Hotels, offices and larger homes want a small robot that greets visitors by day and patrols the same rooms by night. It has a humanoid body and a head that turns and nods toward the speaker. It talks, listens, streams video and raises alarms. It carries nothing and needs no hands.

It works among furniture, children and door sills, on hard floors and short carpet, at 5 to 35 °C, and is wiped with a damp cloth. It must notice low obstacles and stairs, and have a latching stop button that a standing adult can reach. It returns by itself to the operator's existing docks, which send an infrared beacon. One technician must be able to service it on site.

| Item | Target or limit |
|---|---|
| Volume | 1,000 a year |
| Parts cost | 1,600 dollars a robot |
| Height | 850 to 1,100 mm |
| Width; length | 520; 450 mm at most |
| Turning round | in a 650 mm corridor |
| Mass | 28 kg at most |
| Patrol speed | 0.4 m/s or more |
| Ramps; door sills | 8 degrees; 8 mm |
| Running time | 6 h at 55 W average |
| Battery system | 25.2 V nominal, to suit existing chargers |
| Dock contacts | two, level, 67.5 and 92.5 mm above the floor |
| Head turn; nod | 55 degrees each way; 15 up, 10 down |
| Stairs | stops before the edge at full speed |
| Fingers at the running gear | IEC 61032 probe 18 (8.6 mm) reaches no nip |
| Squeeze by the moving head | 30 N at most |

The designer's answer:

**What a one-metre robot asks of its base**

I plan for 25 kg, or 245 N. The budget is 13 kg at about 80 mm height, 5.5 kg at 350, 4.5 kg at 600 and 2 kg at 860. That puts the centre of mass at 7,385 / 25 = 295 mm. On an 8 degree ramp it shifts 295 × tan 8° = 41 mm, so the battery, motors and a steel hull belong at the bottom. An aluminium hull would save mass in the one place where mass helps.

**Sills decide between wheels and tracks**

The cheap layout is two driven wheels in the middle with castors at both ends. With a front castor on an 8 mm sill, the middle of a rigid base rises 4 mm and the driven wheels hang in the air. Springing them would let a tall body rock. Two rubber tracks on three wheels each keep their grip, so I accept their scrubbing in turns.

Each track stands on 290 mm between its end axles, and the tracks' middles are 368 mm apart. Turning on the spot at a friction of 0.7 takes 0.7 × 245 × 0.29 / 4 = 12.4 N m, or 34 N a track. At the sprocket's 41.4 mm pitch radius that is 1.4 N m, plus about 0.5 for rolling. A 42 mm brushed planetary gear motor gives 2.7 N m rated and 5 peak. At 110 rpm the robot runs at 0.48 m/s. Climbing 8 degrees needs 34 N plus about 25 N rolling, against 130 N rated from both tracks.

**Keeping track loads out of the gearbox**

Peak torque pulls 5 / 0.0414 = 121 N. With 60 N preload in each run, an end wheel sees about 240 N from its track. Add the whole weight landing on one wheel and the design load is 500 N.

The sprocket therefore runs on two sealed 6903 bearings on a hollow steel stub, and the motor shaft passes only torque, through a turned cap. Road wheels and idlers are one moulding on 6001 bearings. The idlers slide 5 mm forward and 8 back. A jack screw between two bent plates sets the tension. The track is rubber pressed over a woven aramid belt on its pitch line, which limits stretch.

**Closing the track to fingers**

A black moulded fender follows the track round both ends, 2 mm above its top run. A 3 mm aluminium wheel guard stands 2 mm outside the track and overlaps the sprocket's teeth. It ends 10 mm above the floor, to pass an 8 mm sill.

These two alone would leave a 12 mm slot beneath, along each track's inner side, and the idlers' inner faces open ahead of the hull. A 2 mm steel inner guard, screwed to the hull's wall, therefore runs along each track and round its idler, 2 mm from the rubber and as low as the outer one. At its lower edge 3 mm stays open. One fender and one guard of each kind serve both sides, which saves a mould.

**A skeleton, with shells that only hang on it**

A load-bearing moulded body would use fewer pieces, but opening it would mean taking the head off. I use four 3 mm aluminium decks joined by steel posts and 20 mm aluminium profile. Each torso half then comes off with the head in place.

The laser scanner needs a view all round, low enough to see furniture. It sits in a 44 mm gap between base and skirt, where four 16 mm posts and the cables' chimney interrupt it. The chimney, 33 mm wide, stands in line with one rear post, so it widens that blind spot but adds no further one.

Four infrared sensors at the hem look 35 degrees down and meet the floor 280 mm beyond the end axles. Stopping from 0.48 m/s at 1 m/s², with 0.1 s reaction, takes 0.16 m. A depth camera watches the floor ahead and two sonars watch the way back to the dock.

**A neck that lets the cables through**

A servo directly under the head would be simplest, but it would block the only straight path for four leads. I put the pan servo to one side, with a 21-tooth pinion on a 39-tooth gear, and make the spindle hollow with a 20 mm bore. Stops act at 70 to 71 degrees, which uses at most 71 × 39 / 21 = 132 of the servo's 135 degrees each way. The working range is 65.

The spindle's two bearings are 27.5 mm apart. A 50 N shove at the tilt axis, 140 mm above the upper one, loads the lower one with 50 × 140 / 27.5 = 255 N and the upper with about 305 N. They carry 2.9 kN. Bringing 2 kg of neck and head, at a radius of gyration of about 80 mm, to 60 degrees a second in 0.1 s takes 0.0128 × 10.5 = 0.13 N m plus friction, against 1.9 rated.

Tilt is direct: a servo on one side of a bent yoke and a flanged bearing on a clamped pin on the other. If the 1.4 kg head is 10 mm out of balance it needs 0.14 N m, against 1.1 rated. Hobby servos meet this at a small part of the price of industrial actuators, so the cost aim decides for them.

At the ends of the tilt, chin and nape come close to the torso, and as the head turns back to the middle its lower edge closes on the chest and nape windows. Each servo's current is therefore measured, and its supply is cut at a level set for about 25 N on a finger, an estimate to be tested.

**Processes for a thousand a year**

The visible shells repeat a thousand times and need colour and curves, so they are injection moulded: ABS for covers, acrylic for the dark windows, glass-filled nylon for wheels. All need draft and even walls. Hull, decks, yoke and brackets are laser-cut and bent, because stamping dies would not pay back. Their bends have an inner radius equal to the sheet, and pressed-in nuts replace welding. Stubs, posts, pins and the pan housing are turned. The uprights are sawn and tapped, and the five boards are reflow-soldered.

**Power, boards and leads**

Seven lithium cells in series give 25.2 V. At 15 Ah that is 378 Wh, or 6.9 h at 55 W. The power board feeds the drives through a relay. The stop button has two contacts: one drops the relay, the other disables the motor bridges and releases the braking relays. Small boards on the hem and waist decks split the harness, so each storey is plugged while it is open.

**Order of assembly and service**

The hull gets its drives, inner guards, wheels, tracks, fenders, wheel guards and boards first. Base deck, scanner and base covers follow, then hem deck, waist deck, skirt, cap and belt. The shoulder deck arrives with its pan drive fitted. Neck and head come next, then the torso halves, and the battery goes in last through the floor hatch. Removing the wheel guard's two screws gives access to the track tension. Four screws in the scanner gap free the body from the hull; three leads must be unplugged too.

**Check against the brief**

None of the changes called for below is in the model that follows yet, and each of them holds up its release. Length, turning, mass and running time have to be checked again with them.

- Height 1,000 mm (850 to 1,100 allowed), width 458 (520), length 386, or 391 with the idlers fully forward (450): met.
- Turning: the track's corner is 281 mm from the tracks' middle, so 562 mm; about the neck axis, with the idlers fully forward, it is 616 mm, against 650: met.
- Mass: 25 kg by budget against 28, met; to be confirmed by weighing.
- Speed 0.48 m/s at 24 V, against 0.4: met. On a nearly empty battery it is 0.48 × 21 / 24 = 0.42, less what load and leads take: to be tested. If it drops below 0.4, the motors need a faster gear ratio.
- Ramp: met by calculation for drive, 59 N against 130, and for balance, a shift of 41 mm against 112 to the rear axle. There is no parking brake, so a switched-off robot creeps downhill. Each track motor needs a spring-applied brake that holds 245 × sin 8° × 0.0414 / 2 = 0.7 N m at the sprocket. Only 41 mm lies between the motors, and their plugs take part of it, so shorter ones of the same torque must make room for the brakes, whose current has to be worked out.
- Sill: 2 mm remains under the guards; to be tested. On higher sills the guards may slide.
- Running time: 6.9 h by calculation with a new battery; the 55 W average is to be tested. Six hours take 330 Wh, or 87% of the capacity, so what age and 5 °C leave of it has to be worked out.
- Battery 25.2 V, and two level dock contacts at 80 ± 12.5 = 67.5 and 92.5 mm: met.
- Volume: the processes are chosen for 1,000 a year; that the moulds pay back isn't shown until tooling is costed.
- Stop button: latching, on the back, 670 mm above the floor, within the 600 to 1,700 mm of ISO 13850: met.
- Low obstacles, docking, carpet, service by one technician, temperature and damp cleaning: to be tested.
- Talking, listening, video and alarms: loudspeakers, microphones, camera and Wi-Fi are fitted; to be tested. The camera sits behind the smoked visor without a lamp, so the light it needs by night has to be worked out.
- Head: 65 degrees each way, 20 up, 15 down, against 55, 15 and 10: met.
- Stairs: 280 mm of sight against 160 mm of stopping; to be tested.
- Fingers: missed. The treads are bare where they run onto the floor. Elsewhere, with the track tensioned, the openings stay under 8.6 mm. Round the ends of the treads, at their sides too, a bumper must push fingers away and stop the drives. Fixed between the 8 mm sill and the 8.6 mm probe it would have 0.6 mm for wear and tolerances, so it must float lower, on rollers that lift it over sills; sills, carpet, ramps, docking and the turning circle have to be checked with it.
- Head squeeze: to be tested.
- Cost: not costed; all parts must be priced against the 1,600 dollars before release. Hobby servos, brushed motors, laser-cut sheet, one wheel moulding for four places and shared guards serve it.

Other weak spots: there is no bumper and no anti-tip castor. With the centre of mass on the neck axis, a backward push of 245 × 0.112 / 0.7 = 39 N at 700 mm height tips the robot. Anti-tip rollers must stand behind the tracks, high enough to pass sills and the foot of a ramp. The tracks end 160 mm behind the neck axis and the 450 mm limit leaves 59 mm for rollers and bumper, so they hold less than 245 × (0.16 + 0.059) / 0.7 = 77 N; whether that withstands a leaning child and suits the dock has to be checked. The battery comes out from below, so the robot must be raised or laid down. A stand that lets one technician do this safely with 25 kg still has to be designed. Changing a track means lifting the body off and removing the fender and the wheel guard.

design.py (build123d, millimetres) builds the pieces and their assembly, and ends with product, the parts list, where each made piece names the folder of its shop programs. Its other words: bodies: what moves as one, the first standing still; joins: how the copies of a body hold; joints: a tree, each at 0 in the pose drawn; holds_by: the pair that keeps a setting, or hand, or load; couples: gears, screws, belts and cables; rolls: how it runs on the floor; cables: drawn only; order: each copy with the way it comes from, and how far; show: about six seconds of the product at work; along: threaded on before the wire is fixed; yearly: how many are made in a year; spec: the ratings, loads, sizes and flows of such a product; drives: what moves each axis. Part 1 of 4:

FILE: design.py
"""Indoor security and reception robot on two rubber tracks, with a pan and tilt head."""

import functools
import math

from build123d import *


RIGHT, LEFT, BACK, FRONT, UP, DOWN = (1, 0, 0), (-1, 0, 0), (0, 1, 0), (0, -1, 0), (0, 0, 1), (0, 0, -1)
SIDES = (-1, 1)
STANDING = (Align.CENTER, Align.CENTER, Align.MIN)
CLEAR = {3: 3.4, 4: 4.5, 5: 5.5, 6: 6.6}  # clearance holes, ISO 273
PITCH = {3: 0.5, 4: 0.7, 5: 0.8, 6: 1.0}  # coarse threads
CLINCH = {3: (4.2, 6.3, 1.5), 4: (5.4, 7.9, 2), 5: (6.4, 8.7, 2)}  # self-clinching nuts: shank, body, height
LEAD_IN, SLIP, EASY, END_PLAY = 0.5, 0.1, 0.02, 0.2  # chamfer; play of a slip or glued fit, of a journal in its bearing, and along a shaft
TIGHT, TIGHT_IN_NYLON = 0.03, 0.06  # interference of a bored bearing seat

# Running gear
TRACK_X, TRACK_W, AXLE_Z = 184, 40, 48
SPROCKET_Y, WHEEL_STEP = 112, 145
WHEEL_YS = (SPROCKET_Y - WHEEL_STEP, SPROCKET_Y - 2 * WHEEL_STEP)  # road wheel, idler
TOOTH_PITCH, SPROCKET_TEETH, TOOTH_H = 10, 26, 2.5  # T10 tooth form
PITCH_R = TOOTH_PITCH * SPROCKET_TEETH / (2 * math.pi)
LAND_R = PITCH_R - 1
WHEEL_R = LAND_R - TOOTH_H
CARCASS, CLEAT_W, LUG_W, LUG_H = 4, 8, 5.6, 4
CORD_W, CORD_T = 32, 1  # woven belt in the track, on its pitch line
WHEEL_HALF, HUB_HALF, WEB, RIM_R = 18, 16, 2.5, 35.2
GROOVE_HALF, GROOVE_R = 3.5, 33
WHEEL_BEARING, SPROCKET_BEARING = (12, 28, 8), (17, 30, 7)  # 6001 and 6903
WHEEL_STUB_GROOVE, DRIVE_STUB_GROOVE, GROOVE_W = 11.5, 16.2, 1.1  # DIN 471
CAP_AT, CAP_D, CAP_T, CAP_SCREW_R, DISC_T = 19, 54, 2.5, 23, 1.5
MOTOR_D, MOTOR_BOSS, MOTOR_PCD, MOTOR_SHAFT, MOTOR_FLAT, MOTOR_L = 42, 25, 32, 8, 3, 131  # 42 mm planetary gear motor
STUB_FLANGE, STUB_BORE, STUB_NECK, STUB_COLLAR, AXLE_BORE = 6, 13.5, 21, 24, 6.2
QUILL_D, QUILL_BORE, SET_SCREW, SET_SCREW_AT = 12.8, 8.5, (4, 3), -20.5  # the drive cap's shank, and its set screw between hull and track
SLOT_NUT, SLOT = (13, 7.7, 4, 6), (13.3, 8)  # DIN 508 M6 nut: length, tongue's width and height, foot's height; and its slot
TENSION_W, TENSION_REACH, JACK_AT, JACK_L, JACK_NUT = 32, 58, 16, 40, (10, 5.2)  # tension plate: width, axle to lug, hull to jack screw

# Track guards, black like the running gear
GUARD_GAP, GUARD_PLAY = 2, 0.3  # from a guard to what moves, too narrow for a finger (ISO 13857); play of a locating pin or spigot
GUARD_T, GUARD_R, GUARD_FLOOR, GUARD_CHAMFER = 3, 42, 10, 0.4  # the wheel guard laps the track's carcass, and ends a sill's height above the floor
HUB_WINDOW, CAP_WINDOW = CAP_D - 2 * GUARD_GAP, CAP_D + 2 * GUARD_GAP  # it laps the fixed hub discs, and clears the turning drive cap
GUARD_POSTS = [(-75, 23), (90, 23)]  # back and up from the road wheel's axle
GUARD_POST_D, GUARD_SPIGOT, GUARD_THREAD, GUARD_SCREW_L = 12, (7, 2), (5, 12), 10
INNER_GUARD_T, INNER_GUARD_SCREWS = 2, [(-150, 29), (-68.5, -8), (50, -8), (115, -8)]  # M3, back and up from the road wheel's axle: over the idler's tension plate, and in three tabs
FENDER_SEAM, FENDER_CORNER, FENDER_DRAFT, FENDER_RELIEF = 1, 32, 0.6, 2  # the relief leaves the idler room to be taken up
FENDER_TIP, FENDER_FLANGE, FENDER_FIXED_AT = 36.5, (320, 78), 70  # its ends, its flange's length and top, and its screws; heights are above the axles
FENDER_PIN, FENDER_PIN_AT, FENDER_BOSS_H, FENDER_SLOT_L, FENDER_NUT_HOLE = (4, 4), 110, 12, 6, 12

# Hull
HULL_T, HULL_HALF, HULL_Z, HULL_TOP = 2.5, 160, 20, 138
HULL_FRONT, HULL_BACK, BOW_ANGLE, BOW_L, STERN_L = 186, 147, 76, 87, 105
FLOOR_Z = HULL_Z + HULL_T
IDLER_TRAVEL = (5, 8)  # forward and back in its slot
BATTERY, BATTERY_Y = (182, 125, 62), -105
BATTERY_CAP, BATTERY_CAP_X, XT60 = (40, 36, 16), 55, (7, 16, 8.2)  # on top of the pack, between the straps: its fuse, and its XT60 socket
LEAD_CLIP_AT = (-76, 114)  # high on the hull's wall, so that the battery's lead swings down through the middle of the hatch
HATCH, TRAY, TRAY_HOLES = (232, 137), (262, 155), (246, 100)  # the battery comes out through the floor
STRAP_T, STRAP_W, STRAP_YS, STRAP_SCREW_X = 1.5, 25, (-140, -70), 105
CRADLE_L, CRADLE_WALL = 226, (160, 30)
PAD, PAD_X, PAD_SQUEEZED, WALL_PAD_AT = (30, 20, 3), 70, 2, (60, 18)
POWER_BOARD, MOTION_BOARD, LINK_BOARD, BOARD_T, BOARD_EDGE, BOARD_LIFT = (120, 100), (160, 100), (110, 46), 1.6, 5, 10
POWER_AT, MOTION_AT, HEM_BOARD_AT, WAIST_BOARD_AT = (-85, 26), (65, 26), (0, 35), (88, -28)
POWER_PLUGS = {"battery": (-40, -40), "drives": (46, -30), "logic": (53, -2), "supply": (52, 26), "switch": (26, 42), "dock": (8, 42), "socket": (-10, 42)}
MOTION_PLUGS = {"drives": (-66, -30), "logic": (-71, -2), "signals": (-36, -43), "servos": (71, -20), "right motor": (-28, 40), "left motor": (38, 40),
                "right encoder": (-28, 26), "left encoder": (38, 26), "right beacon": (-68, 22), "left beacon": (-68, 33), "right sonar": (-68, 13), "left sonar": (66, 14)}
LINK_ROW, TRUNK_XS = 10, {"supply": -22, "servos": 0, "signals": 22}  # the two rows of sockets on hem and waist board, and the three leads that climb the robot
TRUNK_IN = {name: (x, LINK_ROW) for name, x in TRUNK_XS.items()}
HEM_PLUGS = {**TRUNK_IN, **{f"{name} up": (x, -LINK_ROW) for name, x in TRUNK_XS.items()},
             **{f"cliff {k}": (s * 40, e * LINK_ROW) for k, (e, s) in enumerate(((e, s) for e in SIDES for s in SIDES), 1)}}
WAIST_PLUGS = {**TRUNK_IN, "range": (40, LINK_ROW),
               **{name: (x, -LINK_ROW) for name, x in (("computer", -39), ("stop", -26), ("pan", -9), ("tilt", 7), ("serial", 24), ("beacon", 40))}}
PANEL, PANEL_T, PANEL_Z, PANEL_SCREWS, PANEL_WINDOW = (152, 48, 6), 2, 80, (140, 36), (124, 38)
PLINTH, HOMING_AT = (66, 42, 3.5), (47, -12.5)  # the strips stand proud of the switch, with a dock receiver to each side
STRIP, STRIP_STEP, STUD_STEP = (60, 10, 2), 25, 44
SWITCH_AT, SOCKET_AT, SWITCH_HOLE, SOCKET_HOLE = (47, 6), (-47, 6), 20, 12
SONAR_AT, SONAR, SONAR_HOLES = (112, 86), (58, 22, 10), 51  # two sonars in the stern watch the way to the dock, under the scanner's plane
SONAR_D, SONAR_STEP, SONAR_OUT = 16, 22, 5  # their transducers

# Frame
DECK_T, HEM_DECK_Z, WAIST_DECK_Z, SHOULDER_DECK_Z = 3, 208, 431, 722
BASE_TOP, HEM_TOP, WAIST_TOP, SHOULDER_TOP = (z + DECK_T for z in (HULL_TOP, HEM_DECK_Z, WAIST_DECK_Z, SHOULDER_DECK_Z))


def pairs(x, *ys):
    """Places to the left and the right of the middle."""
    return [(s * x, y) for y in ys for s in SIDES]


DECK_SCREWS, COVER_SCREWS, LID_SCREWS = pairs(173, -160, 100), pairs(110, -196, 131), pairs(85, -95, 85)
POSTS, LOWER_UPRIGHTS, UPPER_UPRIGHTS = pairs(130, -82, 90), pairs(130, -112, 56), pairs(100, -108, 52)
POST_D, POST_NECK, PROFILE, UPRIGHT_THREAD = 16, 12, 20, 14
SCANNER_Y, SCANNER_D, SCANNER_H, SCANNER_HOLES = -60, 76, 41, 40
CHIMNEY_AT, CHIMNEY_D = (88, 42), 28  # in line with the scanner and a rear post, which leaves the view astern free
GROMMET_D, WAIST_WAY_Y = 30, 36
COMPUTER_Y, COMPUTER, COMPUTER_HOLES, COMPUTER_LIFT = -78, (110, 84), (100, 74), 12
FAN, FAN_T, FAN_HOLES, FAN_Z = 60, 15, 50, 520
WAIST_TABS, SHOULDER_TABS, TAB_W, TAB_HALF = (-138, 80), (-144, 109), 28, 52  # outer faces of the tabs that carry the torso
SHOULDER_BACK = 87  # a tongue runs on from here to the stop button's tab, close under the skin: latched, the button's whole head stands 6 clear of the back
FRONT_SCREW_X, BACK_SCREW_X, SHELL_SCREW_ZS = 72, 42, (500, 698)
STOP_Z, STOP_HOLE, STOP_WELL = 670, 22.3, 43
SPEAKER_X, SPEAKER_Z, SPEAKER, SPEAKER_CUT, SPEAKER_HOLES, SPEAKER_T = 178, 655, 52, 48, 42, 2
RANGER_Y, RANGER, RANGER_HOLES, RANGER_DROP = -169, (90, 25, 25), 45, 6  # depth camera, which hangs under the hem above the scanner's plane
CLIFF_AT, CLIFF_HEADING, CLIFF_LEAN = (150, 106), 15, 55  # the hem deck's corner tabs, from its middle; their sensors see the floor 280 beyond the wheels
CLIFF_TAB, CLIFF_SEAT, CLIFF_WINDOW, CLIFF_WINDOW_AT = (22, 27), 15, (29, 20), 4.5  # the window's middle lies that far ahead of the lens
CLIFF_BARREL, CLIFF_REACH = 40, 32  # each barrel reaches from its tab down to the hem's underside, so that all of its 25 degree beam passes the base
LAMP_AT = (45, -100)  # blue status lamp under the chest window

# Covers; an outline is half width, front, back and corner radius
WALL, THIN = 3, 2.5
BASE_OUTLINE, COVER_Z, COVER_H = (190, 216, 151, 30), 106, 37.5
RIM_H, RIM_LEDGE, LID_TOP, LID_INSET = 9.5, 7, 156, 7.6
KEY_HOLE = 11  # over the deck's screws, so that the body lifts off the hull in one piece
HEM_OUTLINE, HEM_Z, HEM_H = (187, 204, 136, 30), 200, 10
WAIST_OUTLINE, CAP_Z, CAP_H = (159, 170, 106, 28), 437, 9
BELT_OUTLINE, BELT_OPENING, BELT_H = (150, 157, 98, 24), (120, 141, 83, 10), 26.5
BELT_SCREWS = pairs(134, -75, 20)
SKIRT_Z, BELT_Z = HEM_Z + HEM_H, CAP_Z + CAP_H
SKIRT_H = CAP_Z - SKIRT_Z
SKIRT_LEAN = math.atan2(HEM_OUTLINE[1] - WAIST_OUTLINE[1], SKIRT_H)
EYE_Z, EYES = 236, ((0, 12.5), (14, 6.1))  # range sensor and dock receiver above the hem: x, hole
EYE_D, EYE_L, EYE_NUT, RECEIVER_D = 12, 18, (15, 3), 6  # M12 x 1 barrel and its nut
PORT_Z, PORT_D, PORT_R = 14, 2, 8  # microphone port in the belt
WELL_D, WELL_BORE = 12.6, 8.4  # sunk screw seats

# Torso
TORSO_Z, DRAFT, SEAM, LIP = 473, 1.5, 0.2, 2.5
TORSO = [  # height, half width, front, back, corner, crown
    (0, 153, 158, 100, 30, 3), (57, 163, 168, 109, 34, 6), (127, 169, 173, 116, 38, 9), (172, 170, 174, 118, 41, 10), (239, 165, 166, 116, 48, 11),
    (273, 156, 145, 109, 54, 11), (296, 138, 104, 93, 56, 10), (308, 103, 62, 64, 46, 7), (312, 58, 30, 32, 28, 4), (313, 26, 12, 12, 14, 2)]
ARM = [  # height, half width over both arms, front, back, where they meet the torso
    (28, 135, 36, 30, 105), (33, 182, 56, 46, 148), (44, 211, 66, 53, 160), (66, 224, 72, 57, 165), (112, 229, 76, 60, 169), (177, 222, 78, 61, 169),
    (230, 207, 74, 58, 165), (261, 187, 60, 48, 155), (283, 159, 36, 30, 130), (290, 122, 16, 14, 96)]
NECK_OPENING = [(76, 0), (54, -138), (-54, -138), (-76, 0), (-62, 50), (62, 50)]  # under the chest window
ARM_VENT_XS, ARM_VENT_Z, ARM_VENT = (169, 176, 183, 190, 197), 46, (3.4, 13)
BACK_VENTS, BACK_VENT_STEP, BACK_VENT = 7, 7.5, (3.4, 52)
BOSS_D, BOSS_PILOT = 7, 2.8  # for 3.5 tapping screws
GRILLE_D, GRILLE_AT, GRILLE_CROWN, GRILLE_LEAN, GRILLE_HOLE, GRILLE_STEP = 52, 222, 90, 10.5, 2.5, 5.5

# Chest pieces; each outline is the poles of its right half, seen along the slant
SLANT, SLANT_Z, TAPE = 32, 227, 0.15
TRIM_T, CHEST_T, BADGE_T, CHEST_SEAM = 2.5, 2.4, 1.5, 0.35
TRIM_EDGE = [(30, -186), (75, -186), (92, -186), (103, -184), (106, -174), (116, -143), (119, -86), (117, 29), (116, 78), (109, 98), (79, 103), (30, 104)]
CHEST_EDGE = [(30, -180), (70, -180), (86, -180), (96, -178), (99, -169), (108, -141), (111, -86), (109, 29), (108, 75), (102, 93), (77, 98), (30, 99)]
WINDOW_EDGE = [(20, -104), (53, -98), (75, -66), (84, -14), (88, 52), (85, 85), (60, 92), (22, 93)]
NAPE_Y = 43.5  # where they part over the torso's seam, so that each half of it comes off with its own
BADGE_Z, BADGE_HALF, BADGE_TOP, BADGE_SHOULDER, BADGE_TIP = 686, 35, 41, 32, -41
DOWEL_D, DOWEL_HOLE, DOWEL_L, DOWEL_DRILLED = 2, 2.2, 7, 14  # moulded pins, which locate each piece before its tape touches
DOWELS = {-1: {"trim": pairs(114, 20, -70) + pairs(110.5, -140), "panel": pairs(98, 20) + pairs(50, -150), "window": pairs(80, 25) + [(0, -97)]},
          1: {"trim": pairs(110, 75) + [(0, 101.5)], "panel": pairs(96, 62) + [(0, 95.7)], "window": pairs(78, 62)}}  # on the chest (-1) and the nape (1)
BADGE_DOWELS, BADGE_DOWEL_L = [(0, 22), (0, -22)], 2.7

# Neck
PAN_BEARING, PAN_FLANGE, PAN_PCD, PAN_BODY, PAN_PILOT, PAN_H, PAN_SINK = (30, 42, 7), (72, 5), 60, 50, 46, 32, 2.5
SPINDLE_Z, SPINDLE_L, SPINDLE_BORE, SPINDLE_NECK, SPINDLE_FLANGE, SPINDLE_FLAT, YOKE_SCREWS = 698, 120, 20, 34, (48, 8), 12.5, 29
SPINDLE_GROOVE, SPINDLE_GROOVE_W = 28.6, 1.6  # DIN 471
MODULE, GEAR_TEETH, PINION_TEETH, GEAR_W, GEAR_Z, BACKLASH = 2, 39, 21, 8, 703, 0.15  # the stops are met within the servo's travel
PINION_Y = MODULE * (GEAR_TEETH + PINION_TEETH) / 2
PAN_RANGE, TILT_UP, TILT_DOWN = 65, 20, 15
STOP_POST, STOP_LUG, STOP_LUG_T, STOP_LUG_H = (8, 10), 112, 2.6, 6  # hexagon posts, and the arc on the gear that meets them at 70 degrees
SERVO, SERVO_MID, SERVO_EARS, EAR_T, HORN_TOP, HORN_PCD = (40.4, 20), -10.1, (49.5, 10), 2.5, 16.5, 14  # standard servo, 25T disc horn
COLLAR_T, COLLAR_D, COLLAR_Z, BOWL_R, BOWL_ANGLE = 2, 60, 778, 102, 56
YOKE_Z = SPINDLE_Z + SPINDLE_L + COLLAR_T
YOKE_T, YOKE_HALF, YOKE_W = 3, 42, 42
TILT_BEARING, TILT_FLANGE, TILT_SEAT = (8, 16, 5), (18, 1.1), 15.99  # F688, and its reamed seat
PIN_PILOT, PIN_SHOULDER, PIN_COLLAR = 2.5, 10.5, 18  # how far the pin enters its reamed hole in the yoke; the faces that clamp the inner ring; the face on the yoke

# Head; sizes are from the tilt axis
HEAD_Z, HEAD_HALF, HEAD_R, HEAD_DEEP, HEAD_FULL, JAW = 893, 104.5, 107, 111, 2.6, 4
VISOR_HALF, VISOR_CHIN, VISOR_T, VISOR_SUNK, VISOR_LEDGE = 74, -72, 2.3, 1.8, 6
THROAT_HALF, THROAT_FRONT, THROAT_BACK = 52, 60, 69
EAR_X, EAR_R, EAR_TIP_R, EAR_H, EAR_HOLE, EAR_CAP_R, MIC_D, MIC_H = 100.5, 45, 35, 21.5, 28, 33, 6, 2.7
EAR_NOTCH, EAR_SOCKET, EAR_SOCKET_Y = (10, 3), 7.5, 20  # the notch that clocks an ear, and its socket in the carrier's cheek
CARRIER_T, CARRIER_H, CARRIER_BACK, FACE_Y = 2, 42, 60, -52
CHEEK_X = YOKE_HALF + HORN_TOP
HEAD_FRONT_SCREWS, HEAD_BACK_SCREWS, FACE_SCREWS = pairs(83, -14, 14), pairs(36, -11, 11), pairs(72, 0)
DISPLAY, DISPLAY_Z, DISPLAY_HOLES = (121, 76, 12), 3, (70, 56)
CAMERA, CAMERA_Z, CAMERA_HOLES = (32, 28, 10), 58, 24
BOOT_T, BOOT_L, BOOT_MOUTH, BOOT_SQUEEZE = 2, 52, (54, 38), 0.4  # the black boot from the camera to the visor, which trims it and presses its rim
BOOT_GRIP = 1.4  # its sleeve is that much smaller than the camera, which stretches it by 5%
FACE_BOARD, FACE_BOARD_Z, FACE_BOARD_HOLES, FACE_BOARD_LIFT = (76, 26), -50, 66, 8
FACE_EAR_X, FACE_SOCKETS = 18, (54, 12)  # sockets on the face board's back, and their window


# Shapes that several pieces share

def on(point, way, across=None):
    """A place whose z points that way."""
    return Plane(point, across or (BACK if abs(way[0]) > 0.9 else RIGHT), way).location


def grid(w, h, x=0, y=0):
    return [(x + a * w / 2, y + b * h / 2) for a in SIDES for b in SIDES]


def ring_of(r, count, start=0):
    return [(r * math.cos(math.radians(start + k * 360 / count)), r * math.sin(math.radians(start + k * 360 / count))) for k in range(count)]


def turned(*points):
    """The solid of revolution about z of an outline in (radius, z)."""
    with BuildPart() as solid:
        with BuildSketch(Plane.XZ):
            with BuildLine():
                Polyline(*points, close=True)
            make_face()
        revolve(axis=Axis.Z)
    return solid.part


def peg(d, z0, z1, taper=0.6):
    """A round of diameter d at z0 that grows by the draft angle toward z1."""
    return turned((0, z0), (d / 2, z0), (d / 2 + abs(z1 - z0) * math.tan(math.radians(taper)), z1), (0, z1))


def rib(length, thick, z0, z1):
    """A rib along x that stands on z0, with draft toward its top at z1."""
    less = 2 * abs(z1 - z0) * math.tan(math.radians(0.6))
    with BuildPart() as solid:
        for z, off in ((z0, 0), (z1, less)):
            with BuildSketch(Plane.XY.offset(z)):
                Rectangle(length - off, thick - off)
        loft(ruled=True)
    return solid.part


def wedge(*steps):
    """The solid through rectangles of (z, from x, to x, width)."""
    return Solid.make_loft([Wire.make_polygon([(a, -w / 2, z), (b, -w / 2, z), (b, w / 2, z), (a, w / 2, z)]) for z, a, b, w in steps], ruled=True)


def tapped(d, deep):
    """A blind tapped hole from z = 0 down, with the tap drill's room below."""
    core = (d - PITCH[d]) / 2
    low = deep + 3 * PITCH[d]
    return turned((0, 0), (d / 2, 0), (d / 2, -deep), (core, -deep), (core, -low), (0, -low - 0.6 * core))


def plan(outline, inset=0, z=0):
    """A cover's outline, drawn in by inset."""
    half, front, back, corner = outline
    with BuildSketch(Plane.XY.offset(z)) as sketch:
        with Locations((0, (back - front) / 2)):
            RectangleRounded(2 * (half - inset), front + back - 2 * inset, max(corner - inset, 2))
    return sketch.sketch.face()


def stack(outline, *steps):
    """The solid through a cover's outline at each (inset, z)."""
    return Solid.make_loft([plan(outline, *step).outer_wire() for step in steps], ruled=True)


def band(outline, *section):
    """A section of (inset, z) swept round a cover's outline."""
    half, front, back, _ = outline
    with BuildPart() as solid:
        with BuildSketch(Plane((half, (back - front) / 2, 0), LEFT, BACK)):
            with BuildLine():
                Polyline(*section, close=True)
            make_face()
        sweep(path=plan(outline).outer_wire())
    return solid.part


def leg_plane(edge, outward, toward, t, angle=90):
    """Where the leg behind a bend starts: y runs along the leg, z through the sheet from its inner face."""
    out, to, turn = Vector(outward), Vector(toward), math.radians(angle)
    along, through = out * math.cos(turn) + to * math.sin(turn), out * math.sin(turn) - to * math.cos(turn)
    return Plane(Vector(edge) + to * t + through * t, along.cross(through), through)


def flange(edge, outward, toward, width, t, leg=0, angle=90, corner=5):
    """A bend of inner radius t that starts at edge, on the sheet's inner face, and the leg behind it."""
    start = Plane(Vector(edge) - Vector(toward) * t / 2, toward, outward)
    with BuildPart() as solid:
        with BuildSketch(start):
            Rectangle(t, width)
        revolve(axis=Axis(Vector(edge) + Vector(toward) * t, Vector(outward).cross(Vector(toward))), revolution_arc=angle)
        if leg:
            with BuildSketch(leg_plane(edge, outward, toward, t, angle)) as face:
                Rectangle(width, leg, align=(Align.CENTER, Align.MIN))
                if corner:
                    fillet(face.vertices().group_by(Axis.Y)[-1], corner)
            extrude(amount=t)
    return solid.part


def holes(d, places, way=UP, deep=20):
    """Round cutters along way, centred on each place."""
    return [Solid.make_cylinder(d / 2, deep, Plane(Vector(place) - Vector(way) * deep / 2, z_dir=way)) for place in places]


def spur(teeth):
    """An involute gear's outline, 20 degrees, with a tooth on +x."""
    pitch = MODULE * teeth / 2
    base, tip, root = pitch * math.cos(math.radians(20)), pitch + MODULE, pitch - 1.25 * MODULE
    involute = lambda r: math.tan(math.acos(base / r)) - math.acos(base / r)
    half = lambda r: (math.pi * MODULE / 2 - BACKLASH) / (2 * pitch) + involute(pitch) - involute(max(r, base))
    spot = lambda r, a: (r * math.cos(a), r * math.sin(a))
    radii = [root, (root + pitch) / 2, pitch, (pitch + tip) / 2, tip]
    with BuildSketch() as sketch:
        with BuildLine():
            for k in range(teeth):
                mid, step = k * 2 * math.pi / teeth, 2 * math.pi / teeth
                for s in SIDES:
                    Spline(*[spot(r, mid + s * half(r)) for r in radii])
                ThreePointArc(spot(tip, mid - half(tip)), spot(tip, mid), spot(tip, mid + half(tip)))
                ThreePointArc(spot(root, mid + half(root)), spot(root, mid + step / 2), spot(root, mid + step - half(root)))
        make_face()
    return sketch.sketch


def even(rows, count):
    """Rows at even steps, on curves that pass through the given ones and never overshoot them."""
    steps = [math.hypot(b[0] - a[0], max(abs(v - u) for u, v in zip(a[1:4], b[1:4]))) for a, b in zip(rows, rows[1:])]
    rates = [[(v - u) / h for u, v in zip(a, b)] for a, b, h in zip(rows, rows[1:], steps)]
    slopes = [rates[0], *([2 * p * q / (p + q) if p * q > 0 else 0 for p, q in zip(a, b)] for a, b in zip(rates, rates[1:])), rates[-1]]
    out = []
    for i in range(count):
        s, k = i * sum(steps) / (count - 1), 0
        while k < len(steps) - 1 and s > steps[k]:
            s, k = s - steps[k], k + 1
        t, h = s / steps[k], steps[k]
        out.append([(1 + 2 * t) * (1 - t) ** 2 * a + t * (1 - t) ** 2 * h * p + t * t * (3 - 2 * t) * b + t * t * (t - 1) * h * q
                    for a, b, p, q in zip(rows[k], rows[k + 1], slopes[k], slopes[k + 1])])
    return out


def chest_quarter(half, deep, lean, corner, crown):
    """Poles of the torso's section, from the seam to its middle: a drafted side, a round corner, a crowned face."""
    across, along, side = min(corner, 0.55 * half), min(corner, 0.55 * deep), half - lean * deep
    return [(half, 0), (half - lean * (deep - along) / 2, (deep - along) / 2), (half - lean * (deep - along), deep - along - crown / 2),
            (side - crown / 3, deep - crown), (side - across, deep - crown / 2), ((side - across) / 2, deep)]


def arm_quarter(half, deep, lean, root):
    """Poles of an arm's section: a bulge that flares into the torso's side."""
    out = half - root
    return [(half, 0), (half - lean * 0.3 * deep, 0.3 * deep), (half - 0.15 * out - lean * 0.3 * deep, 0.68 * deep), (half - 0.5 * out, 0.94 * deep),
            (root + 0.12 * out, 1.02 * deep), (root - 3, 1.22 * deep), (root - 22, 1.44 * deep), (root / 2, 1.5 * deep)]


def arch(quarter, way, z, grow):
    """The front or back half of a section, moved outward by grow."""
    poles = [Vector(x, y) for x, y in quarter + [(-x, y) for x, y in quarter[::-1]]]
    normals = [(b - a).normalized().cross(Vector(UP)) for a, b in zip(poles, poles[1:])]
    shifts = [Vector(RIGHT), *((m + n).normalized() / math.sqrt((m + n).length / 2) for m, n in zip(normals, normals[1:])), Vector(LEFT)]
    poles = [p + s * grow for p, s in zip(poles, shifts)]
    return Edge.make_bspline([(p.X, way * p.Y, z) for p in poles], [0] * 3 + list(range(len(poles) - 2)) + [len(poles) - 3] * 3, 3)


def lofted(rows, quarter, grow, count):
    """A smooth solid up through the rows, grown by that much."""
    rows, wires = even(rows, count), []
    for k, (z, half, front, back, *rest) in enumerate(rows):
        a, b = rows[max(k - 1, 0)], rows[min(k + 1, count - 1)]
        rise = math.atan2(sum(a[1:4]) - sum(b[1:4]), 3 * (b[0] - a[0]))
        lean = math.tan(math.radians(DRAFT)) / max(math.cos(math.atan2(a[1] - b[1], b[0] - a[0])), 0.15)
        wires.append(Wire([arch(quarter(half, deep, lean, *rest), way, z + grow * math.sin(rise), grow * math.cos(rise)) for way, deep in ((-1, front), (1, back))]))
    return Solid.make_loft(wires)


@functools.cache
def trunk(grow=0):
    """The torso without its arms; it runs on below its lower edge."""
    return lofted([(-24, 148, 153, 95, 28, 2), *TORSO], chest_quarter, grow, 20)


@functools.cache
def torso(grow=0):
    return trunk(grow).fuse(lofted(ARM, arm_quarter, grow, 20))


@functools.cache
def skull(grow=0):
    """The head: ellipses along the tilt axis, a little fuller at the jaw."""
    wires = []
    for k in range(-10, 11):
        turn = math.radians(8.4 * k)
        reach = (abs(math.sin(turn)) ** HEAD_FULL + math.cos(turn) ** HEAD_FULL) ** (-1 / HEAD_FULL)
        x, share = (HEAD_HALF + grow) * reach * math.sin(turn), reach * math.cos(turn)
        jaw = JAW * math.sin(min(abs(turn) * 2.7, math.pi)) ** 4
        wires.append(Wire(Edge.make_ellipse((HEAD_DEEP + grow) * share + jaw / 2, (HEAD_R + grow) * share + jaw / 2, Plane((x, 0, -jaw / 2), BACK, RIGHT))))
    return Solid.make_loft(wires)


def beyond(y, way, low=-200):
    """All that lies in front of (-1) or behind (1) the plane at y, above low."""
    return Solid.make_box(700, 300, 700, Plane((-350, y if way > 0 else y - 300, low)))


def half_shell(skin, way, low=-200):
    """The front (-1) or back (1) half of a hollow skin, with a lap joint along the seam."""
    with BuildPart() as shell:
        add(skin(0))
        add(beyond(-way * LIP if way < 0 else SEAM, way, low), mode=Mode.INTERSECT)
        if way < 0:
            add(beyond(-SEAM, 1).cut(skin(-1.6)), mode=Mode.SUBTRACT)
        else:
            add(beyond(LIP + SEAM, -1).intersect(skin(-1.4)), mode=Mode.SUBTRACT)
        add(skin(-WALL), mode=Mode.SUBTRACT)
    return shell.part


def slanted(solid):
    """A part of the torso as the chest pieces' moulds see it."""
    return solid.moved(CHEST_FRAME.inverse())


CHEST_FRAME = Location((0, 0, SLANT_Z), (SLANT, 0, 0))


def prism(poles, less=0):
    """A symmetric outline, drawn in by less, run out along z."""
    poles = [Vector(x, y) for x, y in poles + [(-x, y) for x, y in poles[::-1]]]
    inward = [Vector(UP).cross(poles[(k + 1) % len(poles)] - poles[k - 1]).normalized() for k in range(len(poles))]
    edge = Edge.make_bspline([p + n * less for p, n in zip(poles, inward)], range(len(poles) + 1), 3, periodic=True)
    return Solid.extrude(Face(Wire([edge.trim(k / 10, (k + 1) / 10) for k in range(10)])), (0, 0, 250))


def visor_prism(less=0):
    """The visor's outline, drawn in by less, run forward from behind the seam."""
    poles = [(20, VISOR_CHIN - 1), (55, VISOR_CHIN + 1), (VISOR_HALF - 4, VISOR_CHIN + 5), (VISOR_HALF - 1, VISOR_CHIN + 26), (VISOR_HALF, 10), (VISOR_HALF, 80),
             (VISOR_HALF, 125), (VISOR_HALF, 150), (20, 150)]
    return prism(poles, less).moved(on((0, 10, 0), FRONT))


def wells(places, way):
    """Sunk screw seats whose floors lie at the places: their outsides, and their bores with the screw's hole."""
    bore = turned((0, -1), (CLEAR[4] / 2, -1), (CLEAR[4] / 2, THIN), (WELL_BORE / 2, THIN), (WELL_BORE / 2 + 0.7, THIN + 64), (0, THIN + 64))
    return [[on(place, way) * solid for place in places] for solid in (peg(WELL_D, 0, 60), bore)]


def bosses(places, way):
    """Bosses for tapping screws whose faces lie at the places: their outsides, and their pilot holes."""
    return [[on(place, way) * solid for place in places] for solid in (peg(BOSS_D, 0, 45), peg(BOSS_PILOT + 0.1, -1, 44, -0.6))]


def within(solids, skin):
    return [part for solid in solids for part in solid.intersect(skin).solids()]


# Running gear; z is the axle, from the middle of the track outward

def along_track(s):
    """The place on the track's pitch line, s from the top of the sprocket; y points outward."""
    run, turn = 2 * WHEEL_STEP, math.pi * PITCH_R
    lap, s = divmod(s, run + turn)
    angle = 180 * lap + math.degrees(min(s, turn) / PITCH_R)
    return Pos(run * lap, 0) * Rot(0, 0, angle) * Pos(-max(s - turn, 0), PITCH_R)


def loop(inside, outside, wide):
    """A band round the wheels, between two radii."""
    with BuildPart() as belt:
        with BuildSketch():
            with Locations((WHEEL_STEP, 0)):
                SlotCenterToCenter(2 * WHEEL_STEP, 2 * outside)
                SlotCenterToCenter(2 * WHEEL_STEP, 2 * inside, mode=Mode.SUBTRACT)
        extrude(amount=wide / 2, both=True)
    return belt.part


def make_track_cord():
    return loop(PITCH_R - CORD_T / 2, PITCH_R + CORD_T / 2, CORD_W)


def make_track():
    teeth = [along_track(k * TOOTH_PITCH) for k in range(SPROCKET_TEETH + 4 * WHEEL_STEP // TOOTH_PITCH)]
    land, tip, top = LAND_R - PITCH_R, WHEEL_R - PITCH_R, AXLE_Z - PITCH_R
    bar = lambda low, low_w, high, high_w, wide: wedge((low, -low_w / 2, low_w / 2, wide), (high, -high_w / 2, high_w / 2, wide)).moved(Rot(-90, 0, 0))
    tooth, cleat = bar(tip, 3.5, land + 1, 6, TRACK_W), bar(land + CARCASS - 1, CLEAT_W + 3, top, CLEAT_W, TRACK_W)
    lug = bar(tip - LUG_H, 2.4, tip + 1, 3.2, LUG_W)  # runs in the wheels' grooves
    nose = bar(land - 1, 2, 0, 1.5, CORD_W - 4)  # where the mould carries the cord
    with BuildPart() as track:
        add(loop(LAND_R, LAND_R + CARCASS, TRACK_W))
        add([place * tooth for place in teeth] + [place * cleat for place in teeth[1::2]] + [place * lug for place in teeth])
        add([make_track_cord()] + [along_track(k * TOOTH_PITCH + TOOTH_PITCH / 2) * nose for k in range(0, len(teeth), 6)], mode=Mode.SUBTRACT)
    return track.part


def wheel_seat(bearing):
    """A bearing's bored seat, from the hub's face in to its shoulder."""
    seat, inner = (bearing[1] - TIGHT_IN_NYLON) / 2, HUB_HALF - bearing[2]
    return [(seat + LEAD_IN, HUB_HALF), (seat, HUB_HALF - LEAD_IN), (seat, inner), (seat - 1.1, inner)]


def wheel_body(bearing, tread):
    """Hub, web, grooved rim and ribs; tread is the rim's radius."""
    seat = bearing[1] / 2
    half = [(seat - 1.3, 0), *wheel_seat(bearing)[::-1], (seat + 2.7, HUB_HALF), (seat + 2.9, WEB / 2),
            (GROOVE_R - WEB - 0.1, WEB / 2), (GROOVE_R - WEB, GROOVE_HALF + WEB), (RIM_R, GROOVE_HALF + WEB), (RIM_R + 0.15, WHEEL_HALF), (tread - 0.15, WHEEL_HALF),
            (tread, GROOVE_HALF + 0.2), (GROOVE_R, GROOVE_HALF - 0.3)]
    with BuildPart() as body:
        add(turned(*half, *[(r, -z) for r, z in half[:0:-1]]))
        for s in SIDES:
            with PolarLocations((seat + 1.5 + GROOVE_R - 1) / 2, 6):
                add(rib(GROOVE_R - 1 - seat - 1.5, 1.6, 0, s * (GROOVE_HALF + WEB - 0.5)))
    return body.part


def make_road_wheel():
    with BuildPart() as wheel:
        add(wheel_body(WHEEL_BEARING, WHEEL_R))
    return wheel.part


def boss_cores():
    """Core the sprocket's screw bosses from behind."""
    return [peg(3, CAP_AT - 12, -GROOVE_HALF - WEB).moved(Pos(x, y)) for x, y in ring_of(CAP_SCREW_R, 3)]


def make_sprocket():
    gap = lambda z, more: Wire.make_polygon([(WHEEL_R - 0.1 - more, -1.9 - more, z), (LAND_R + 1, -3.7 - 1.5 * more, z), (LAND_R + 1, 3.7 + 1.5 * more, z), (WHEEL_R - 0.1 - more, 1.9 + more, z)])
    cutter = Solid.make_loft([gap(GROOVE_HALF - 0.5, 0), gap(WHEEL_HALF + 1, 0.17)], ruled=True)
    with BuildPart() as sprocket:
        add(wheel_body(SPROCKET_BEARING, LAND_R))
        with PolarLocations(0, SPROCKET_TEETH, 90):
            add([cutter, cutter.mirror(Plane.XY)], mode=Mode.SUBTRACT)
        with PolarLocations(CAP_SCREW_R, 3):
            add(peg(6, CAP_AT, 0))
            add(peg(2.4, CAP_AT, CAP_AT - 12.5, -0.6), mode=Mode.SUBTRACT)
        add(boss_cores(), mode=Mode.SUBTRACT)
    return sprocket.part


MOTOR_SCREWS = ring_of(MOTOR_PCD / 2, 4, 45)
STUB_BACK = HULL_HALF - HULL_T - STUB_FLANGE - TRACK_X  # the gearbox's face
WALL_AT = HULL_HALF - TRACK_X  # the hull's outer face
CLIP_AT = HUB_HALF + END_PLAY / 2


def journal(d, groove, end):
    """A stub's outline from its bearing shoulder out to its end, with a DIN 471 groove."""
    r = (d - EASY) / 2
    return [(r, -HUB_HALF), (r, CLIP_AT), (groove / 2, CLIP_AT), (groove / 2, CLIP_AT + GROOVE_W), (r, CLIP_AT + GROOVE_W), (r, end - LEAD_IN), (r - LEAD_IN, end)]


DRIVE_STUB = [(MOTOR_D / 2 - LEAD_IN, STUB_BACK), (MOTOR_D / 2, STUB_BACK + LEAD_IN), (MOTOR_D / 2, STUB_BACK + STUB_FLANGE), (STUB_NECK / 2, STUB_BACK + STUB_FLANGE),
              (STUB_NECK / 2, -HUB_HALF - LEAD_IN), (STUB_NECK / 2 - LEAD_IN, -HUB_HALF), *journal(SPROCKET_BEARING[0], DRIVE_STUB_GROOVE, CAP_AT - 0.4)]
GEARBOX_PILOT = (MOTOR_BOSS + EASY) / 2
DRIVE_STUB_BORE = [(STUB_BORE / 2, CAP_AT - 0.4), (STUB_BORE / 2, STUB_BACK + 2.7), (GEARBOX_PILOT, STUB_BACK + 2.7), (GEARBOX_PILOT, STUB_BACK + 0.3), (GEARBOX_PILOT + 0.3, STUB_BACK)]
COLLAR_AT = WALL_AT + HULL_T  # the tension plate's outer face
WHEEL_STUB = [(STUB_COLLAR / 2 - LEAD_IN, COLLAR_AT), (STUB_COLLAR / 2, COLLAR_AT + LEAD_IN), (STUB_COLLAR / 2, -HUB_HALF - 2 - LEAD_IN), (STUB_COLLAR / 2 - LEAD_IN, -HUB_HALF - 2),
              (8, -HUB_HALF - 2), (8, -HUB_HALF), *journal(WHEEL_BEARING[0], WHEEL_STUB_GROOVE, CAP_AT)]


def make_drive_stub():
    with BuildPart() as stub:
        add(turned(*DRIVE_STUB, *DRIVE_STUB_BORE))
        with Locations((0, 0, STUB_BACK)):
            with PolarLocations(MOTOR_PCD / 2, 4, 45):
                Hole(CLEAR[4] / 2, STUB_FLANGE + 1)
        add(holes(CLEAR[SET_SCREW[0]], [(STUB_NECK / 2, 0, SET_SCREW_AT)], RIGHT, 12), mode=Mode.SUBTRACT)  # the key reaches the drive cap's set screw here
    return stub.part


def make_wheel_stub():
    with BuildPart() as stub:
        add(turned((0, COLLAR_AT), *WHEEL_STUB, (0, CAP_AT)))
        Hole(AXLE_BORE / 2)
    return stub.part


def make_tension_plate():  # one lies under each wheel's stub, and the jack screw spreads their lugs
    t, bend = HULL_T, TENSION_REACH - 2 * HULL_T
    with BuildPart() as plate:
        with BuildSketch():
            Circle(TENSION_W / 2)
            Rectangle(bend, TENSION_W, align=(Align.MIN, Align.CENTER))
            Rectangle(*SLOT, mode=Mode.SUBTRACT)
        extrude(amount=t)
        add(flange((bend, 0, t), RIGHT, UP, TENSION_W, t, JACK_AT + 8 - 2 * t))
        add(holes(CLEAR[6], [(TENSION_REACH, 0, JACK_AT)], RIGHT), mode=Mode.SUBTRACT)
    return plate.part


QUILL_END, CAP_SEAT, CAP_TOP = WALL_AT - 2, WALL_AT + 14, CAP_AT + CAP_T
SHAFT_SEAT, FLAT_SEAT = (MOTOR_SHAFT + EASY) / 2, MOTOR_FLAT + EASY / 2
DRIVE_CAP = [(QUILL_D / 2 - LEAD_IN, QUILL_END), (QUILL_D / 2, QUILL_END + LEAD_IN), (QUILL_D / 2, CAP_AT), (CAP_D / 2, CAP_AT), (CAP_D / 2, CAP_TOP - 0.8), (CAP_D / 2 - 0.8, CAP_TOP)]
DRIVE_CAP_MOUTH = [(MOTOR_FLAT + 1.4, QUILL_END), (MOTOR_FLAT, QUILL_END + 1.4)]


def make_drive_cap():
    with BuildPart() as cap:
        add(turned(*DRIVE_CAP, (QUILL_BORE / 2, CAP_TOP), (QUILL_BORE / 2, CAP_SEAT), (MOTOR_FLAT, CAP_SEAT - 0.75), *DRIVE_CAP_MOUTH[::-1]))
        with PolarLocations(CAP_SCREW_R, 3):
            Hole(1.6)
        with BuildSketch(Plane.XY.offset(CAP_SEAT)):  # broached to the gear motor's 8 mm shaft with its flat
            Circle(SHAFT_SEAT)
            with Locations((FLAT_SEAT, 0)):
                Rectangle(5, 10, align=(Align.MIN, Align.CENTER), mode=Mode.SUBTRACT)
        extrude(amount=QUILL_END - CAP_SEAT, mode=Mode.SUBTRACT)
        add(holes(SET_SCREW[0], [(QUILL_D / 2, 0, SET_SCREW_AT)], RIGHT, 10), mode=Mode.SUBTRACT)
    return cap.part


def make_hub_disc():
    with BuildPart() as disc:
        Cylinder(CAP_D / 2, DISC_T, align=STANDING)
        Hole(CLEAR[6] / 2)
    return disc.part


# Track guards; the origin lies on the road wheel's axle, and y points up

GUARD_POST_L = TRACK_W / 2 + GUARD_GAP - WALL_AT
GUARD_POST_END = [(GUARD_SPIGOT[0] / 2 - LEAD_IN, -GUARD_SPIGOT[1]), (GUARD_SPIGOT[0] / 2, LEAD_IN - GUARD_SPIGOT[1]), (GUARD_SPIGOT[0] / 2, 0),
                  (GUARD_POST_D / 2 - LEAD_IN, 0), (GUARD_POST_D / 2, LEAD_IN)]
GUARD_HOLE, FENDER_HOLE = GUARD_SPIGOT[0] + GUARD_PLAY, FENDER_PIN[0] + GUARD_PLAY
FENDER_HALF, FENDER_W, FENDER_TOP = BASE_OUTLINE[1] + WHEEL_YS[0], BASE_OUTLINE[0] - HULL_HALF, COVER_Z - FENDER_SEAM - AXLE_Z
FENDER_SCREWS, FENDER_PINS = [(k * WHEEL_STEP, FENDER_FIXED_AT) for k in (-1, 0, 1)], pairs(FENDER_PIN_AT, FENDER_FIXED_AT)


def wheel_guard_blank():
    with BuildPart() as guard:
        with BuildSketch() as outline:
            SlotCenterToCenter(2 * WHEEL_STEP, 2 * GUARD_R)
            split(bisect_by=Plane.XZ.offset(AXLE_Z - GUARD_FLOOR), keep=Keep.BOTTOM)
            fillet(outline.vertices().group_by(Axis.Y)[0], GUARD_R / 2)
            with Locations((-WHEEL_STEP, 0), (0, 0)):
                Circle(HUB_WINDOW / 2, mode=Mode.SUBTRACT)
            with Locations((WHEEL_STEP, 0)):
                Circle(CAP_WINDOW / 2, mode=Mode.SUBTRACT)
            with Locations(*GUARD_POSTS):
                Circle(GUARD_HOLE / 2, mode=Mode.SUBTRACT)
        extrude(amount=GUARD_T)
    return guard.part


def make_wheel_guard():  # shuts the track's outer side over the sprocket's teeth and the nips of all wheels, and leaves the hubs free
    with BuildPart() as guard:
        add(wheel_guard_blank())
        chamfer(guard.edges().filter_by(Plane.XY).filter_by(lambda edge: not edge.is_closed or edge.radius > GUARD_HOLE), GUARD_CHAMFER)
    return guard.part


def make_inner_guard():  # shuts the slot between hull and track, and hooks round the idler's tension plate to shut the idler's inner face ahead of the hull
    room, far = TENSION_W / 2 + 1, 3 * WHEEL_STEP
    with BuildPart() as guard:
        with BuildSketch() as outline:
            SlotCenterToCenter(2 * WHEEL_STEP, 2 * GUARD_R)
            split(bisect_by=Plane.XZ.offset(AXLE_Z - GUARD_FLOOR), keep=Keep.BOTTOM)
            fillet(outline.vertices().group_by(Axis.Y)[0], GUARD_R / 2)
            with Locations((far / 2 - WHEEL_STEP - IDLER_TRAVEL[0], 0)):  # the tension plates slide here
                SlotCenterToCenter(far, 2 * room, mode=Mode.SUBTRACT)
            with Locations((7 - WHEEL_STEP, 0)):
                Rectangle(far, 2 * GUARD_R, align=(Align.MIN, Align.MIN), mode=Mode.SUBTRACT)
            with Locations((HULL_BACK - WHEEL_YS[0], 0)):  # it ends with the hull
                Rectangle(far, 2 * GUARD_R, align=(Align.MIN, Align.CENTER), mode=Mode.SUBTRACT)
            with Locations(*[(x, y - 6) for x, y in INNER_GUARD_SCREWS[1:]]):
                SlotOverall(24, 12, rotation=90)
            with Locations(*INNER_GUARD_SCREWS):
                Circle(1.5, mode=Mode.SUBTRACT)
        extrude(amount=INNER_GUARD_T)
    return guard.part


def make_guard_post():  # alike at both ends; its spigots locate it in the hull, and the wheel guard on it
    with BuildPart() as post:
        add(turned((0, -GUARD_SPIGOT[1]), *GUARD_POST_END, (GUARD_POST_D / 2, GUARD_POST_L / 2), (0, GUARD_POST_L / 2)))
        with Locations(on((0, 0, -GUARD_SPIGOT[1]), DOWN)):
            add(tapped(*GUARD_THREAD), mode=Mode.SUBTRACT)
        mirror(about=Plane.XY.offset(GUARD_POST_L / 2))
    return post.part


def fender_hood(inset=0):
    """The fender's outside, drawn in by inset: it follows the base cover's outline, and its roof falls outward by the draft."""
    with BuildPart() as hood:
        with BuildSketch(Location((0, FENDER_TOP - inset, 0), (90 + FENDER_DRAFT, 0, 0))):
            with Locations((0, FENDER_W - inset)):
                RectangleRounded(2 * (FENDER_HALF - inset), 3 * FENDER_CORNER, FENDER_CORNER - inset, align=(Align.CENTER, Align.MAX))
        extrude(amount=2 * FENDER_TOP)
        fillet(hood.faces().sort_by(Axis.Y)[-1].edges(), THIN - inset / 2)
        split(bisect_by=Plane.XY)
    return hood.part


def fender_pilots():
    return [peg(BOSS_PILOT + 0.1, -1, FENDER_BOSS_H, -FENDER_DRAFT).moved(Pos(x, y)) for x, y in FENDER_SCREWS]


def make_fender():  # carries the base cover's edge down to the track, and follows the track round both ends, so that no wedge is left to draw a finger in
    (long, high), (pin_d, pin_l) = FENDER_FLANGE, FENDER_PIN
    with BuildPart() as fender:
        add(fender_hood())
        with BuildSketch() as back:
            with Locations((0, high)):
                Rectangle(long, high - AXLE_Z, align=(Align.CENTER, Align.MAX))
            fillet(back.vertices().group_by(Axis.Y)[-1], 5)
        extrude(amount=THIN)
        fillet(fender.faces().filter_by(Plane.XY).sort_by(Axis.Z)[-1].edges().sort_by(Axis.Y)[0], THIN / 2)
        add(fender_hood(THIN), mode=Mode.SUBTRACT)
        with BuildSketch(Plane.XY.offset(FENDER_W)):
            SlotCenterToCenter(2 * (WHEEL_STEP + FENDER_RELIEF), 2 * (AXLE_Z + GUARD_GAP))
        extrude(amount=-FENDER_W, taper=-FENDER_DRAFT, mode=Mode.SUBTRACT)
        split(bisect_by=Plane(Location((0, FENDER_TIP, 0), (90 + FENDER_DRAFT, 0, 0))), keep=Keep.BOTTOM)
        with Locations(*FENDER_SCREWS):
            add(peg(BOSS_D, FENDER_BOSS_H, 1))
        with Locations(*FENDER_PINS):
            add(peg(pin_d, 0, -pin_l, -FENDER_DRAFT))
        chamfer(fender.edges().group_by(Axis.Z)[0], LEAD_IN)
        add(fender_pilots(), mode=Mode.SUBTRACT)
        with Locations(*pairs(LEAD_CLIP_AT[0] - WHEEL_YS[0], LEAD_CLIP_AT[1] - AXLE_Z)):  # clear of the lead clip's nut
            Hole(FENDER_NUT_HOLE / 2)
    return fender.part


# Hull and what it holds

HULL_FLAT = HULL_HALF - 2 * HULL_T

BOW = ((0, -HULL_FRONT, HULL_T), FRONT, UP)
STRAP_SCREWS, TRAY_SCREWS = pairs(STRAP_SCREW_X, *STRAP_YS), grid(*TRAY_HOLES, 0, BATTERY_Y)
PANEL_NUTS = grid(*PANEL_SCREWS, 0, PANEL_Z)
SONAR_EYES, SONAR_SCREWS = ([(x + s * step / 2, z) for x, z in pairs(*SONAR_AT) for s in SIDES] for step in (SONAR_STEP, SONAR_HOLES))


def board_screws(size, x=0, y=0):
    """In a board's corners, and in the middle of the long sides of the largest."""
    w, h = (v - 2 * BOARD_EDGE for v in size)
    return grid(w, h, x, y) + [(x, y + s * h / 2) for s in SIDES if size == MOTION_BOARD]


BOARD_SCREWS = board_screws(POWER_BOARD, *POWER_AT) + board_screws(MOTION_BOARD, *MOTION_AT)


def make_hull():
    t, axle, stern, top = HULL_T, AXLE_Z - HULL_Z, HULL_BACK - 2 * HULL_T, HULL_TOP - HULL_Z - 2 * HULL_T
    relief, lean = 3, 1 / math.tan(math.radians(BOW_ANGLE))
    with BuildPart() as hull:
        with BuildSketch():
            with Locations((0, (stern - HULL_FRONT) / 2)):
                Rectangle(2 * HULL_FLAT, HULL_FRONT + stern - 2 * relief)
                Rectangle(2 * (HULL_FLAT - relief), HULL_FRONT + stern)
            with Locations((0, BATTERY_Y)):
                RectangleRounded(*HATCH, 6, mode=Mode.SUBTRACT)
        extrude(amount=t)
        for start, angle, leg in ((BOW, BOW_ANGLE, BOW_L), (((0, stern, t), BACK, UP), 90, STERN_L)):
            add(flange(*start, 2 * (HULL_FLAT - relief), t, 2, angle, 0))
            with BuildSketch(leg_plane(*start, t, angle)):
                with Locations((0, 1 + leg / 2)):
                    RectangleRounded(2 * HULL_HALF, leg - 2, 2)
            extrude(amount=t)
        for s in SIDES:
            add(flange((s * HULL_FLAT, (stern - HULL_FRONT) / 2, t), (s, 0, 0), UP, HULL_FRONT + stern - 2 * relief, t))
            with BuildSketch(Plane.YZ.offset(s * (HULL_HALF - t / 2))):
                nose = -HULL_FRONT - 2
                Polygon((relief - HULL_FRONT, 2 * t), (stern - relief, 2 * t), (stern - relief, 3 * t), (stern + t - 0.3, 3 * t), (stern + t - 0.3, top),
                        (nose - 76 * lean, top), (nose - 76 * lean, 3 * t + 76), (nose, 3 * t), (relief - HULL_FRONT, 3 * t), align=None)
                with Locations((SPROCKET_Y, axle)):
                    Circle(STUB_NECK / 2 + 0.1, mode=Mode.SUBTRACT)
                    with PolarLocations(MOTOR_PCD / 2, 4, 45):
                        Circle(CLEAR[4] / 2, mode=Mode.SUBTRACT)
                with Locations((WHEEL_YS[0], axle)):
                    Rectangle(*SLOT, mode=Mode.SUBTRACT)
                with Locations((WHEEL_YS[1] + (IDLER_TRAVEL[1] - IDLER_TRAVEL[0]) / 2, axle)):
                    Rectangle(SLOT[0] + sum(IDLER_TRAVEL), SLOT[1], mode=Mode.SUBTRACT)
                with Locations((WHEEL_YS[0], axle)):  # the fender is fixed at its front pin, and grows with warmth along the slots
                    with Locations(*GUARD_POSTS):
                        Circle(GUARD_HOLE / 2, mode=Mode.SUBTRACT)
                    with Locations(FENDER_PINS[0]):
                        Circle(FENDER_HOLE / 2, mode=Mode.SUBTRACT)
                    with Locations(FENDER_PINS[1], *FENDER_SCREWS):
                        SlotOverall(FENDER_SLOT_L, FENDER_HOLE, mode=Mode.SUBTRACT)
                    with Locations(*INNER_GUARD_SCREWS):
                        Circle(CLEAR[3] / 2, mode=Mode.SUBTRACT)
            extrude(amount=t / 2, both=True)
            add(flange((s * HULL_HALF, -30, top), UP, (s, 0, 0), 310, t, 20))
        add(holes(CLINCH[5][0], [(x, y, top + t) for x, y in DECK_SCREWS], deep=8) + holes(CLINCH[4][0], TRAY_SCREWS) + holes(CLINCH[3][0], BOARD_SCREWS)
            + holes(CLINCH[3][0], [(x, HULL_BACK, z - HULL_Z) for x, z in PANEL_NUTS], BACK, 6)
            + holes(CLINCH[4][0], [(-HULL_HALF, LEAD_CLIP_AT[0], LEAD_CLIP_AT[1] - HULL_Z)], RIGHT, 6), mode=Mode.SUBTRACT)
        for d, places in ((SONAR_D + 0.5, SONAR_EYES), (CLEAR[3], SONAR_SCREWS)):
            add(holes(d, [(x, HULL_BACK, z - HULL_Z) for x, z in places], BACK, 6), mode=Mode.SUBTRACT)
        with BuildSketch(Plane.XZ.offset(-HULL_BACK)):
            with Locations((0, PANEL_Z - HULL_Z)):
                RectangleRounded(*PANEL_WINDOW, 4)
        extrude(amount=t, mode=Mode.SUBTRACT)
    return hull.part


def make_battery_tray():
    with BuildPart() as tray:
        with BuildSketch():
            with Locations((0, BATTERY_Y)):
                RectangleRounded(*TRAY, 10)
        extrude(amount=HULL_T)
        add(holes(CLEAR[4], TRAY_SCREWS) + holes(CLINCH[4][0], STRAP_SCREWS), mode=Mode.SUBTRACT)
    return tray.part


STRAP_TOP, CRADLE_HALF = BATTERY[2] + PAD_SQUEEZED, BATTERY[1] / 2 + PAD_SQUEEZED


def make_battery_cradle():  # its padded walls hold the pack fore and aft, and keep it off the hatch's edge
    t, (wide, high) = STRAP_T, CRADLE_WALL
    with BuildPart() as cradle:
        with BuildSketch():
            RectangleRounded(CRADLE_L, 2 * (CRADLE_HALF - t), 5)
        extrude(amount=t)
        for s in SIDES:
            add(flange((0, s * (CRADLE_HALF - t), t), (0, s, 0), UP, wide, t, high - 2 * t))
        add(holes(CLEAR[4], [(x, y - BATTERY_Y) for x, y in STRAP_SCREWS]), mode=Mode.SUBTRACT)
    return cradle.part


def make_battery_strap():
    t, inside = STRAP_T, BATTERY[0] / 2 + 1
    with BuildPart() as strap:
        with Locations((0, 0, STRAP_TOP)):
            Box(2 * (inside - t), STRAP_W, t, align=STANDING)
        for s in SIDES:
            add(flange((s * (inside - t), 0, STRAP_TOP), (s, 0, 0), DOWN, STRAP_W, t, STRAP_TOP - 3 * t, corner=0))
            add(flange((s * (inside + t), 0, 2 * t), DOWN, (s, 0, 0), STRAP_W, t, 18))
        add(holes(CLEAR[4], pairs(STRAP_SCREW_X, 0)), mode=Mode.SUBTRACT)
    return strap.part


def make_service_panel():
    w, h, high = PANEL
    with BuildPart() as panel:
        with BuildSketch():
            RectangleRounded(w, h, 6)
        extrude(amount=high, taper=2)
        with BuildSketch(Plane.XY.offset(high)):
            RectangleRounded(*PLINTH[:2], 5)
        extrude(amount=PLINTH[2], taper=2)
        with BuildSketch():
            RectangleRounded(w - 2 * PANEL_T, h - 2 * PANEL_T, 6 - PANEL_T)
        extrude(amount=high - PANEL_T, taper=2, mode=Mode.SUBTRACT)
        with BuildSketch(Plane.XY.offset(high - PANEL_T)):
            RectangleRounded(PLINTH[0] - 2 * PANEL_T, PLINTH[1] - 2 * PANEL_T, 5 - PANEL_T)
        extrude(amount=PLINTH[2], taper=2, mode=Mode.SUBTRACT)
        with GridLocations(*PANEL_SCREWS, 2, 2):
            add(peg(5.8, 0, high - 1))
            add(peg(CLEAR[3], high, -1), mode=Mode.SUBTRACT)
        add(holes(CLEAR[3], grid(STUD_STEP, STRIP_STEP)) + holes(SWITCH_HOLE, [SWITCH_AT]) + holes(SOCKET_HOLE + 0.2, [SOCKET_AT])
            + holes(RECEIVER_D + SLIP, pairs(*HOMING_AT)), mode=Mode.SUBTRACT)
    return panel.part


def make_charging_strip():
    with BuildPart() as strip:
        with BuildSketch():
            SlotOverall(*STRIP[:2])
            with GridLocations(STUD_STEP, 0, 2, 1):
                Circle(1.5, mode=Mode.SUBTRACT)
        extrude(amount=STRIP[2])
    return strip.part


def bare_board(size, screws):
    with BuildPart() as board:
        with BuildSketch():
            RectangleRounded(*size, 3)
            with Locations(*screws):
                Circle(1.6, mode=Mode.SUBTRACT)
        extrude(amount=BOARD_T)
    return board.part


def make_power_board():
    return bare_board(POWER_BOARD, board_screws(POWER_BOARD))


def make_motion_board():
    return bare_board(MOTION_BOARD, board_screws(MOTION_BOARD))


def make_hem_board():
    return bare_board(LINK_BOARD, board_screws(LINK_BOARD))


def make_waist_board():
    return bare_board(LINK_BOARD, board_screws(LINK_BOARD))


def make_face_board():
    return bare_board(FACE_BOARD, pairs(FACE_BOARD_HOLES / 2, 0))


# Frame

SCANNER_SCREWS = grid(SCANNER_HOLES, SCANNER_HOLES, 0, SCANNER_Y)
COMPUTER_SCREWS = grid(*COMPUTER_HOLES, 0, COMPUTER_Y)
FAN_SCREWS = grid(FAN_HOLES, FAN_HOLES, 0, FAN_Z)
SERVO_SCREWS = grid(*SERVO_EARS, SERVO_MID)
PAN_SERVO_SCREWS = [(x, y + PINION_Y) for x, y in SERVO_SCREWS]
PAN_SCREWS = ring_of(PAN_PCD / 2, 4, 45)
PAN_NUTS, PAN_STOPS = PAN_SCREWS[:2], PAN_SCREWS[2:]  # the two front screws go into the stop posts
RANGER_SCREWS = pairs(RANGER_HOLES / 2, RANGER_Y)
HEM_BOARD_SCREWS, WAIST_BOARD_SCREWS = board_screws(LINK_BOARD, *HEM_BOARD_AT), board_screws(LINK_BOARD[::-1], *WAIST_BOARD_AT)
SPEAKER_SCREWS = grid(SPEAKER_HOLES, SPEAKER_HOLES)
UPPER_WAY, SMALL_WAY_D = (66, -20), 20  # cable way through the shoulder deck; the depth camera's is as large
FRONT_SCREWS = [(s * FRONT_SCREW_X, tabs[0], z) for tabs, z in zip((WAIST_TABS, SHOULDER_TABS), SHELL_SCREW_ZS) for s in SIDES]
BACK_SCREWS = [(s * BACK_SCREW_X, tabs[1], z) for tabs, z in zip((WAIST_TABS, SHOULDER_TABS), SHELL_SCREW_ZS) for s in SIDES]


def lowered(places, by):
    return [(x, y, z - by) for x, y, z in places]
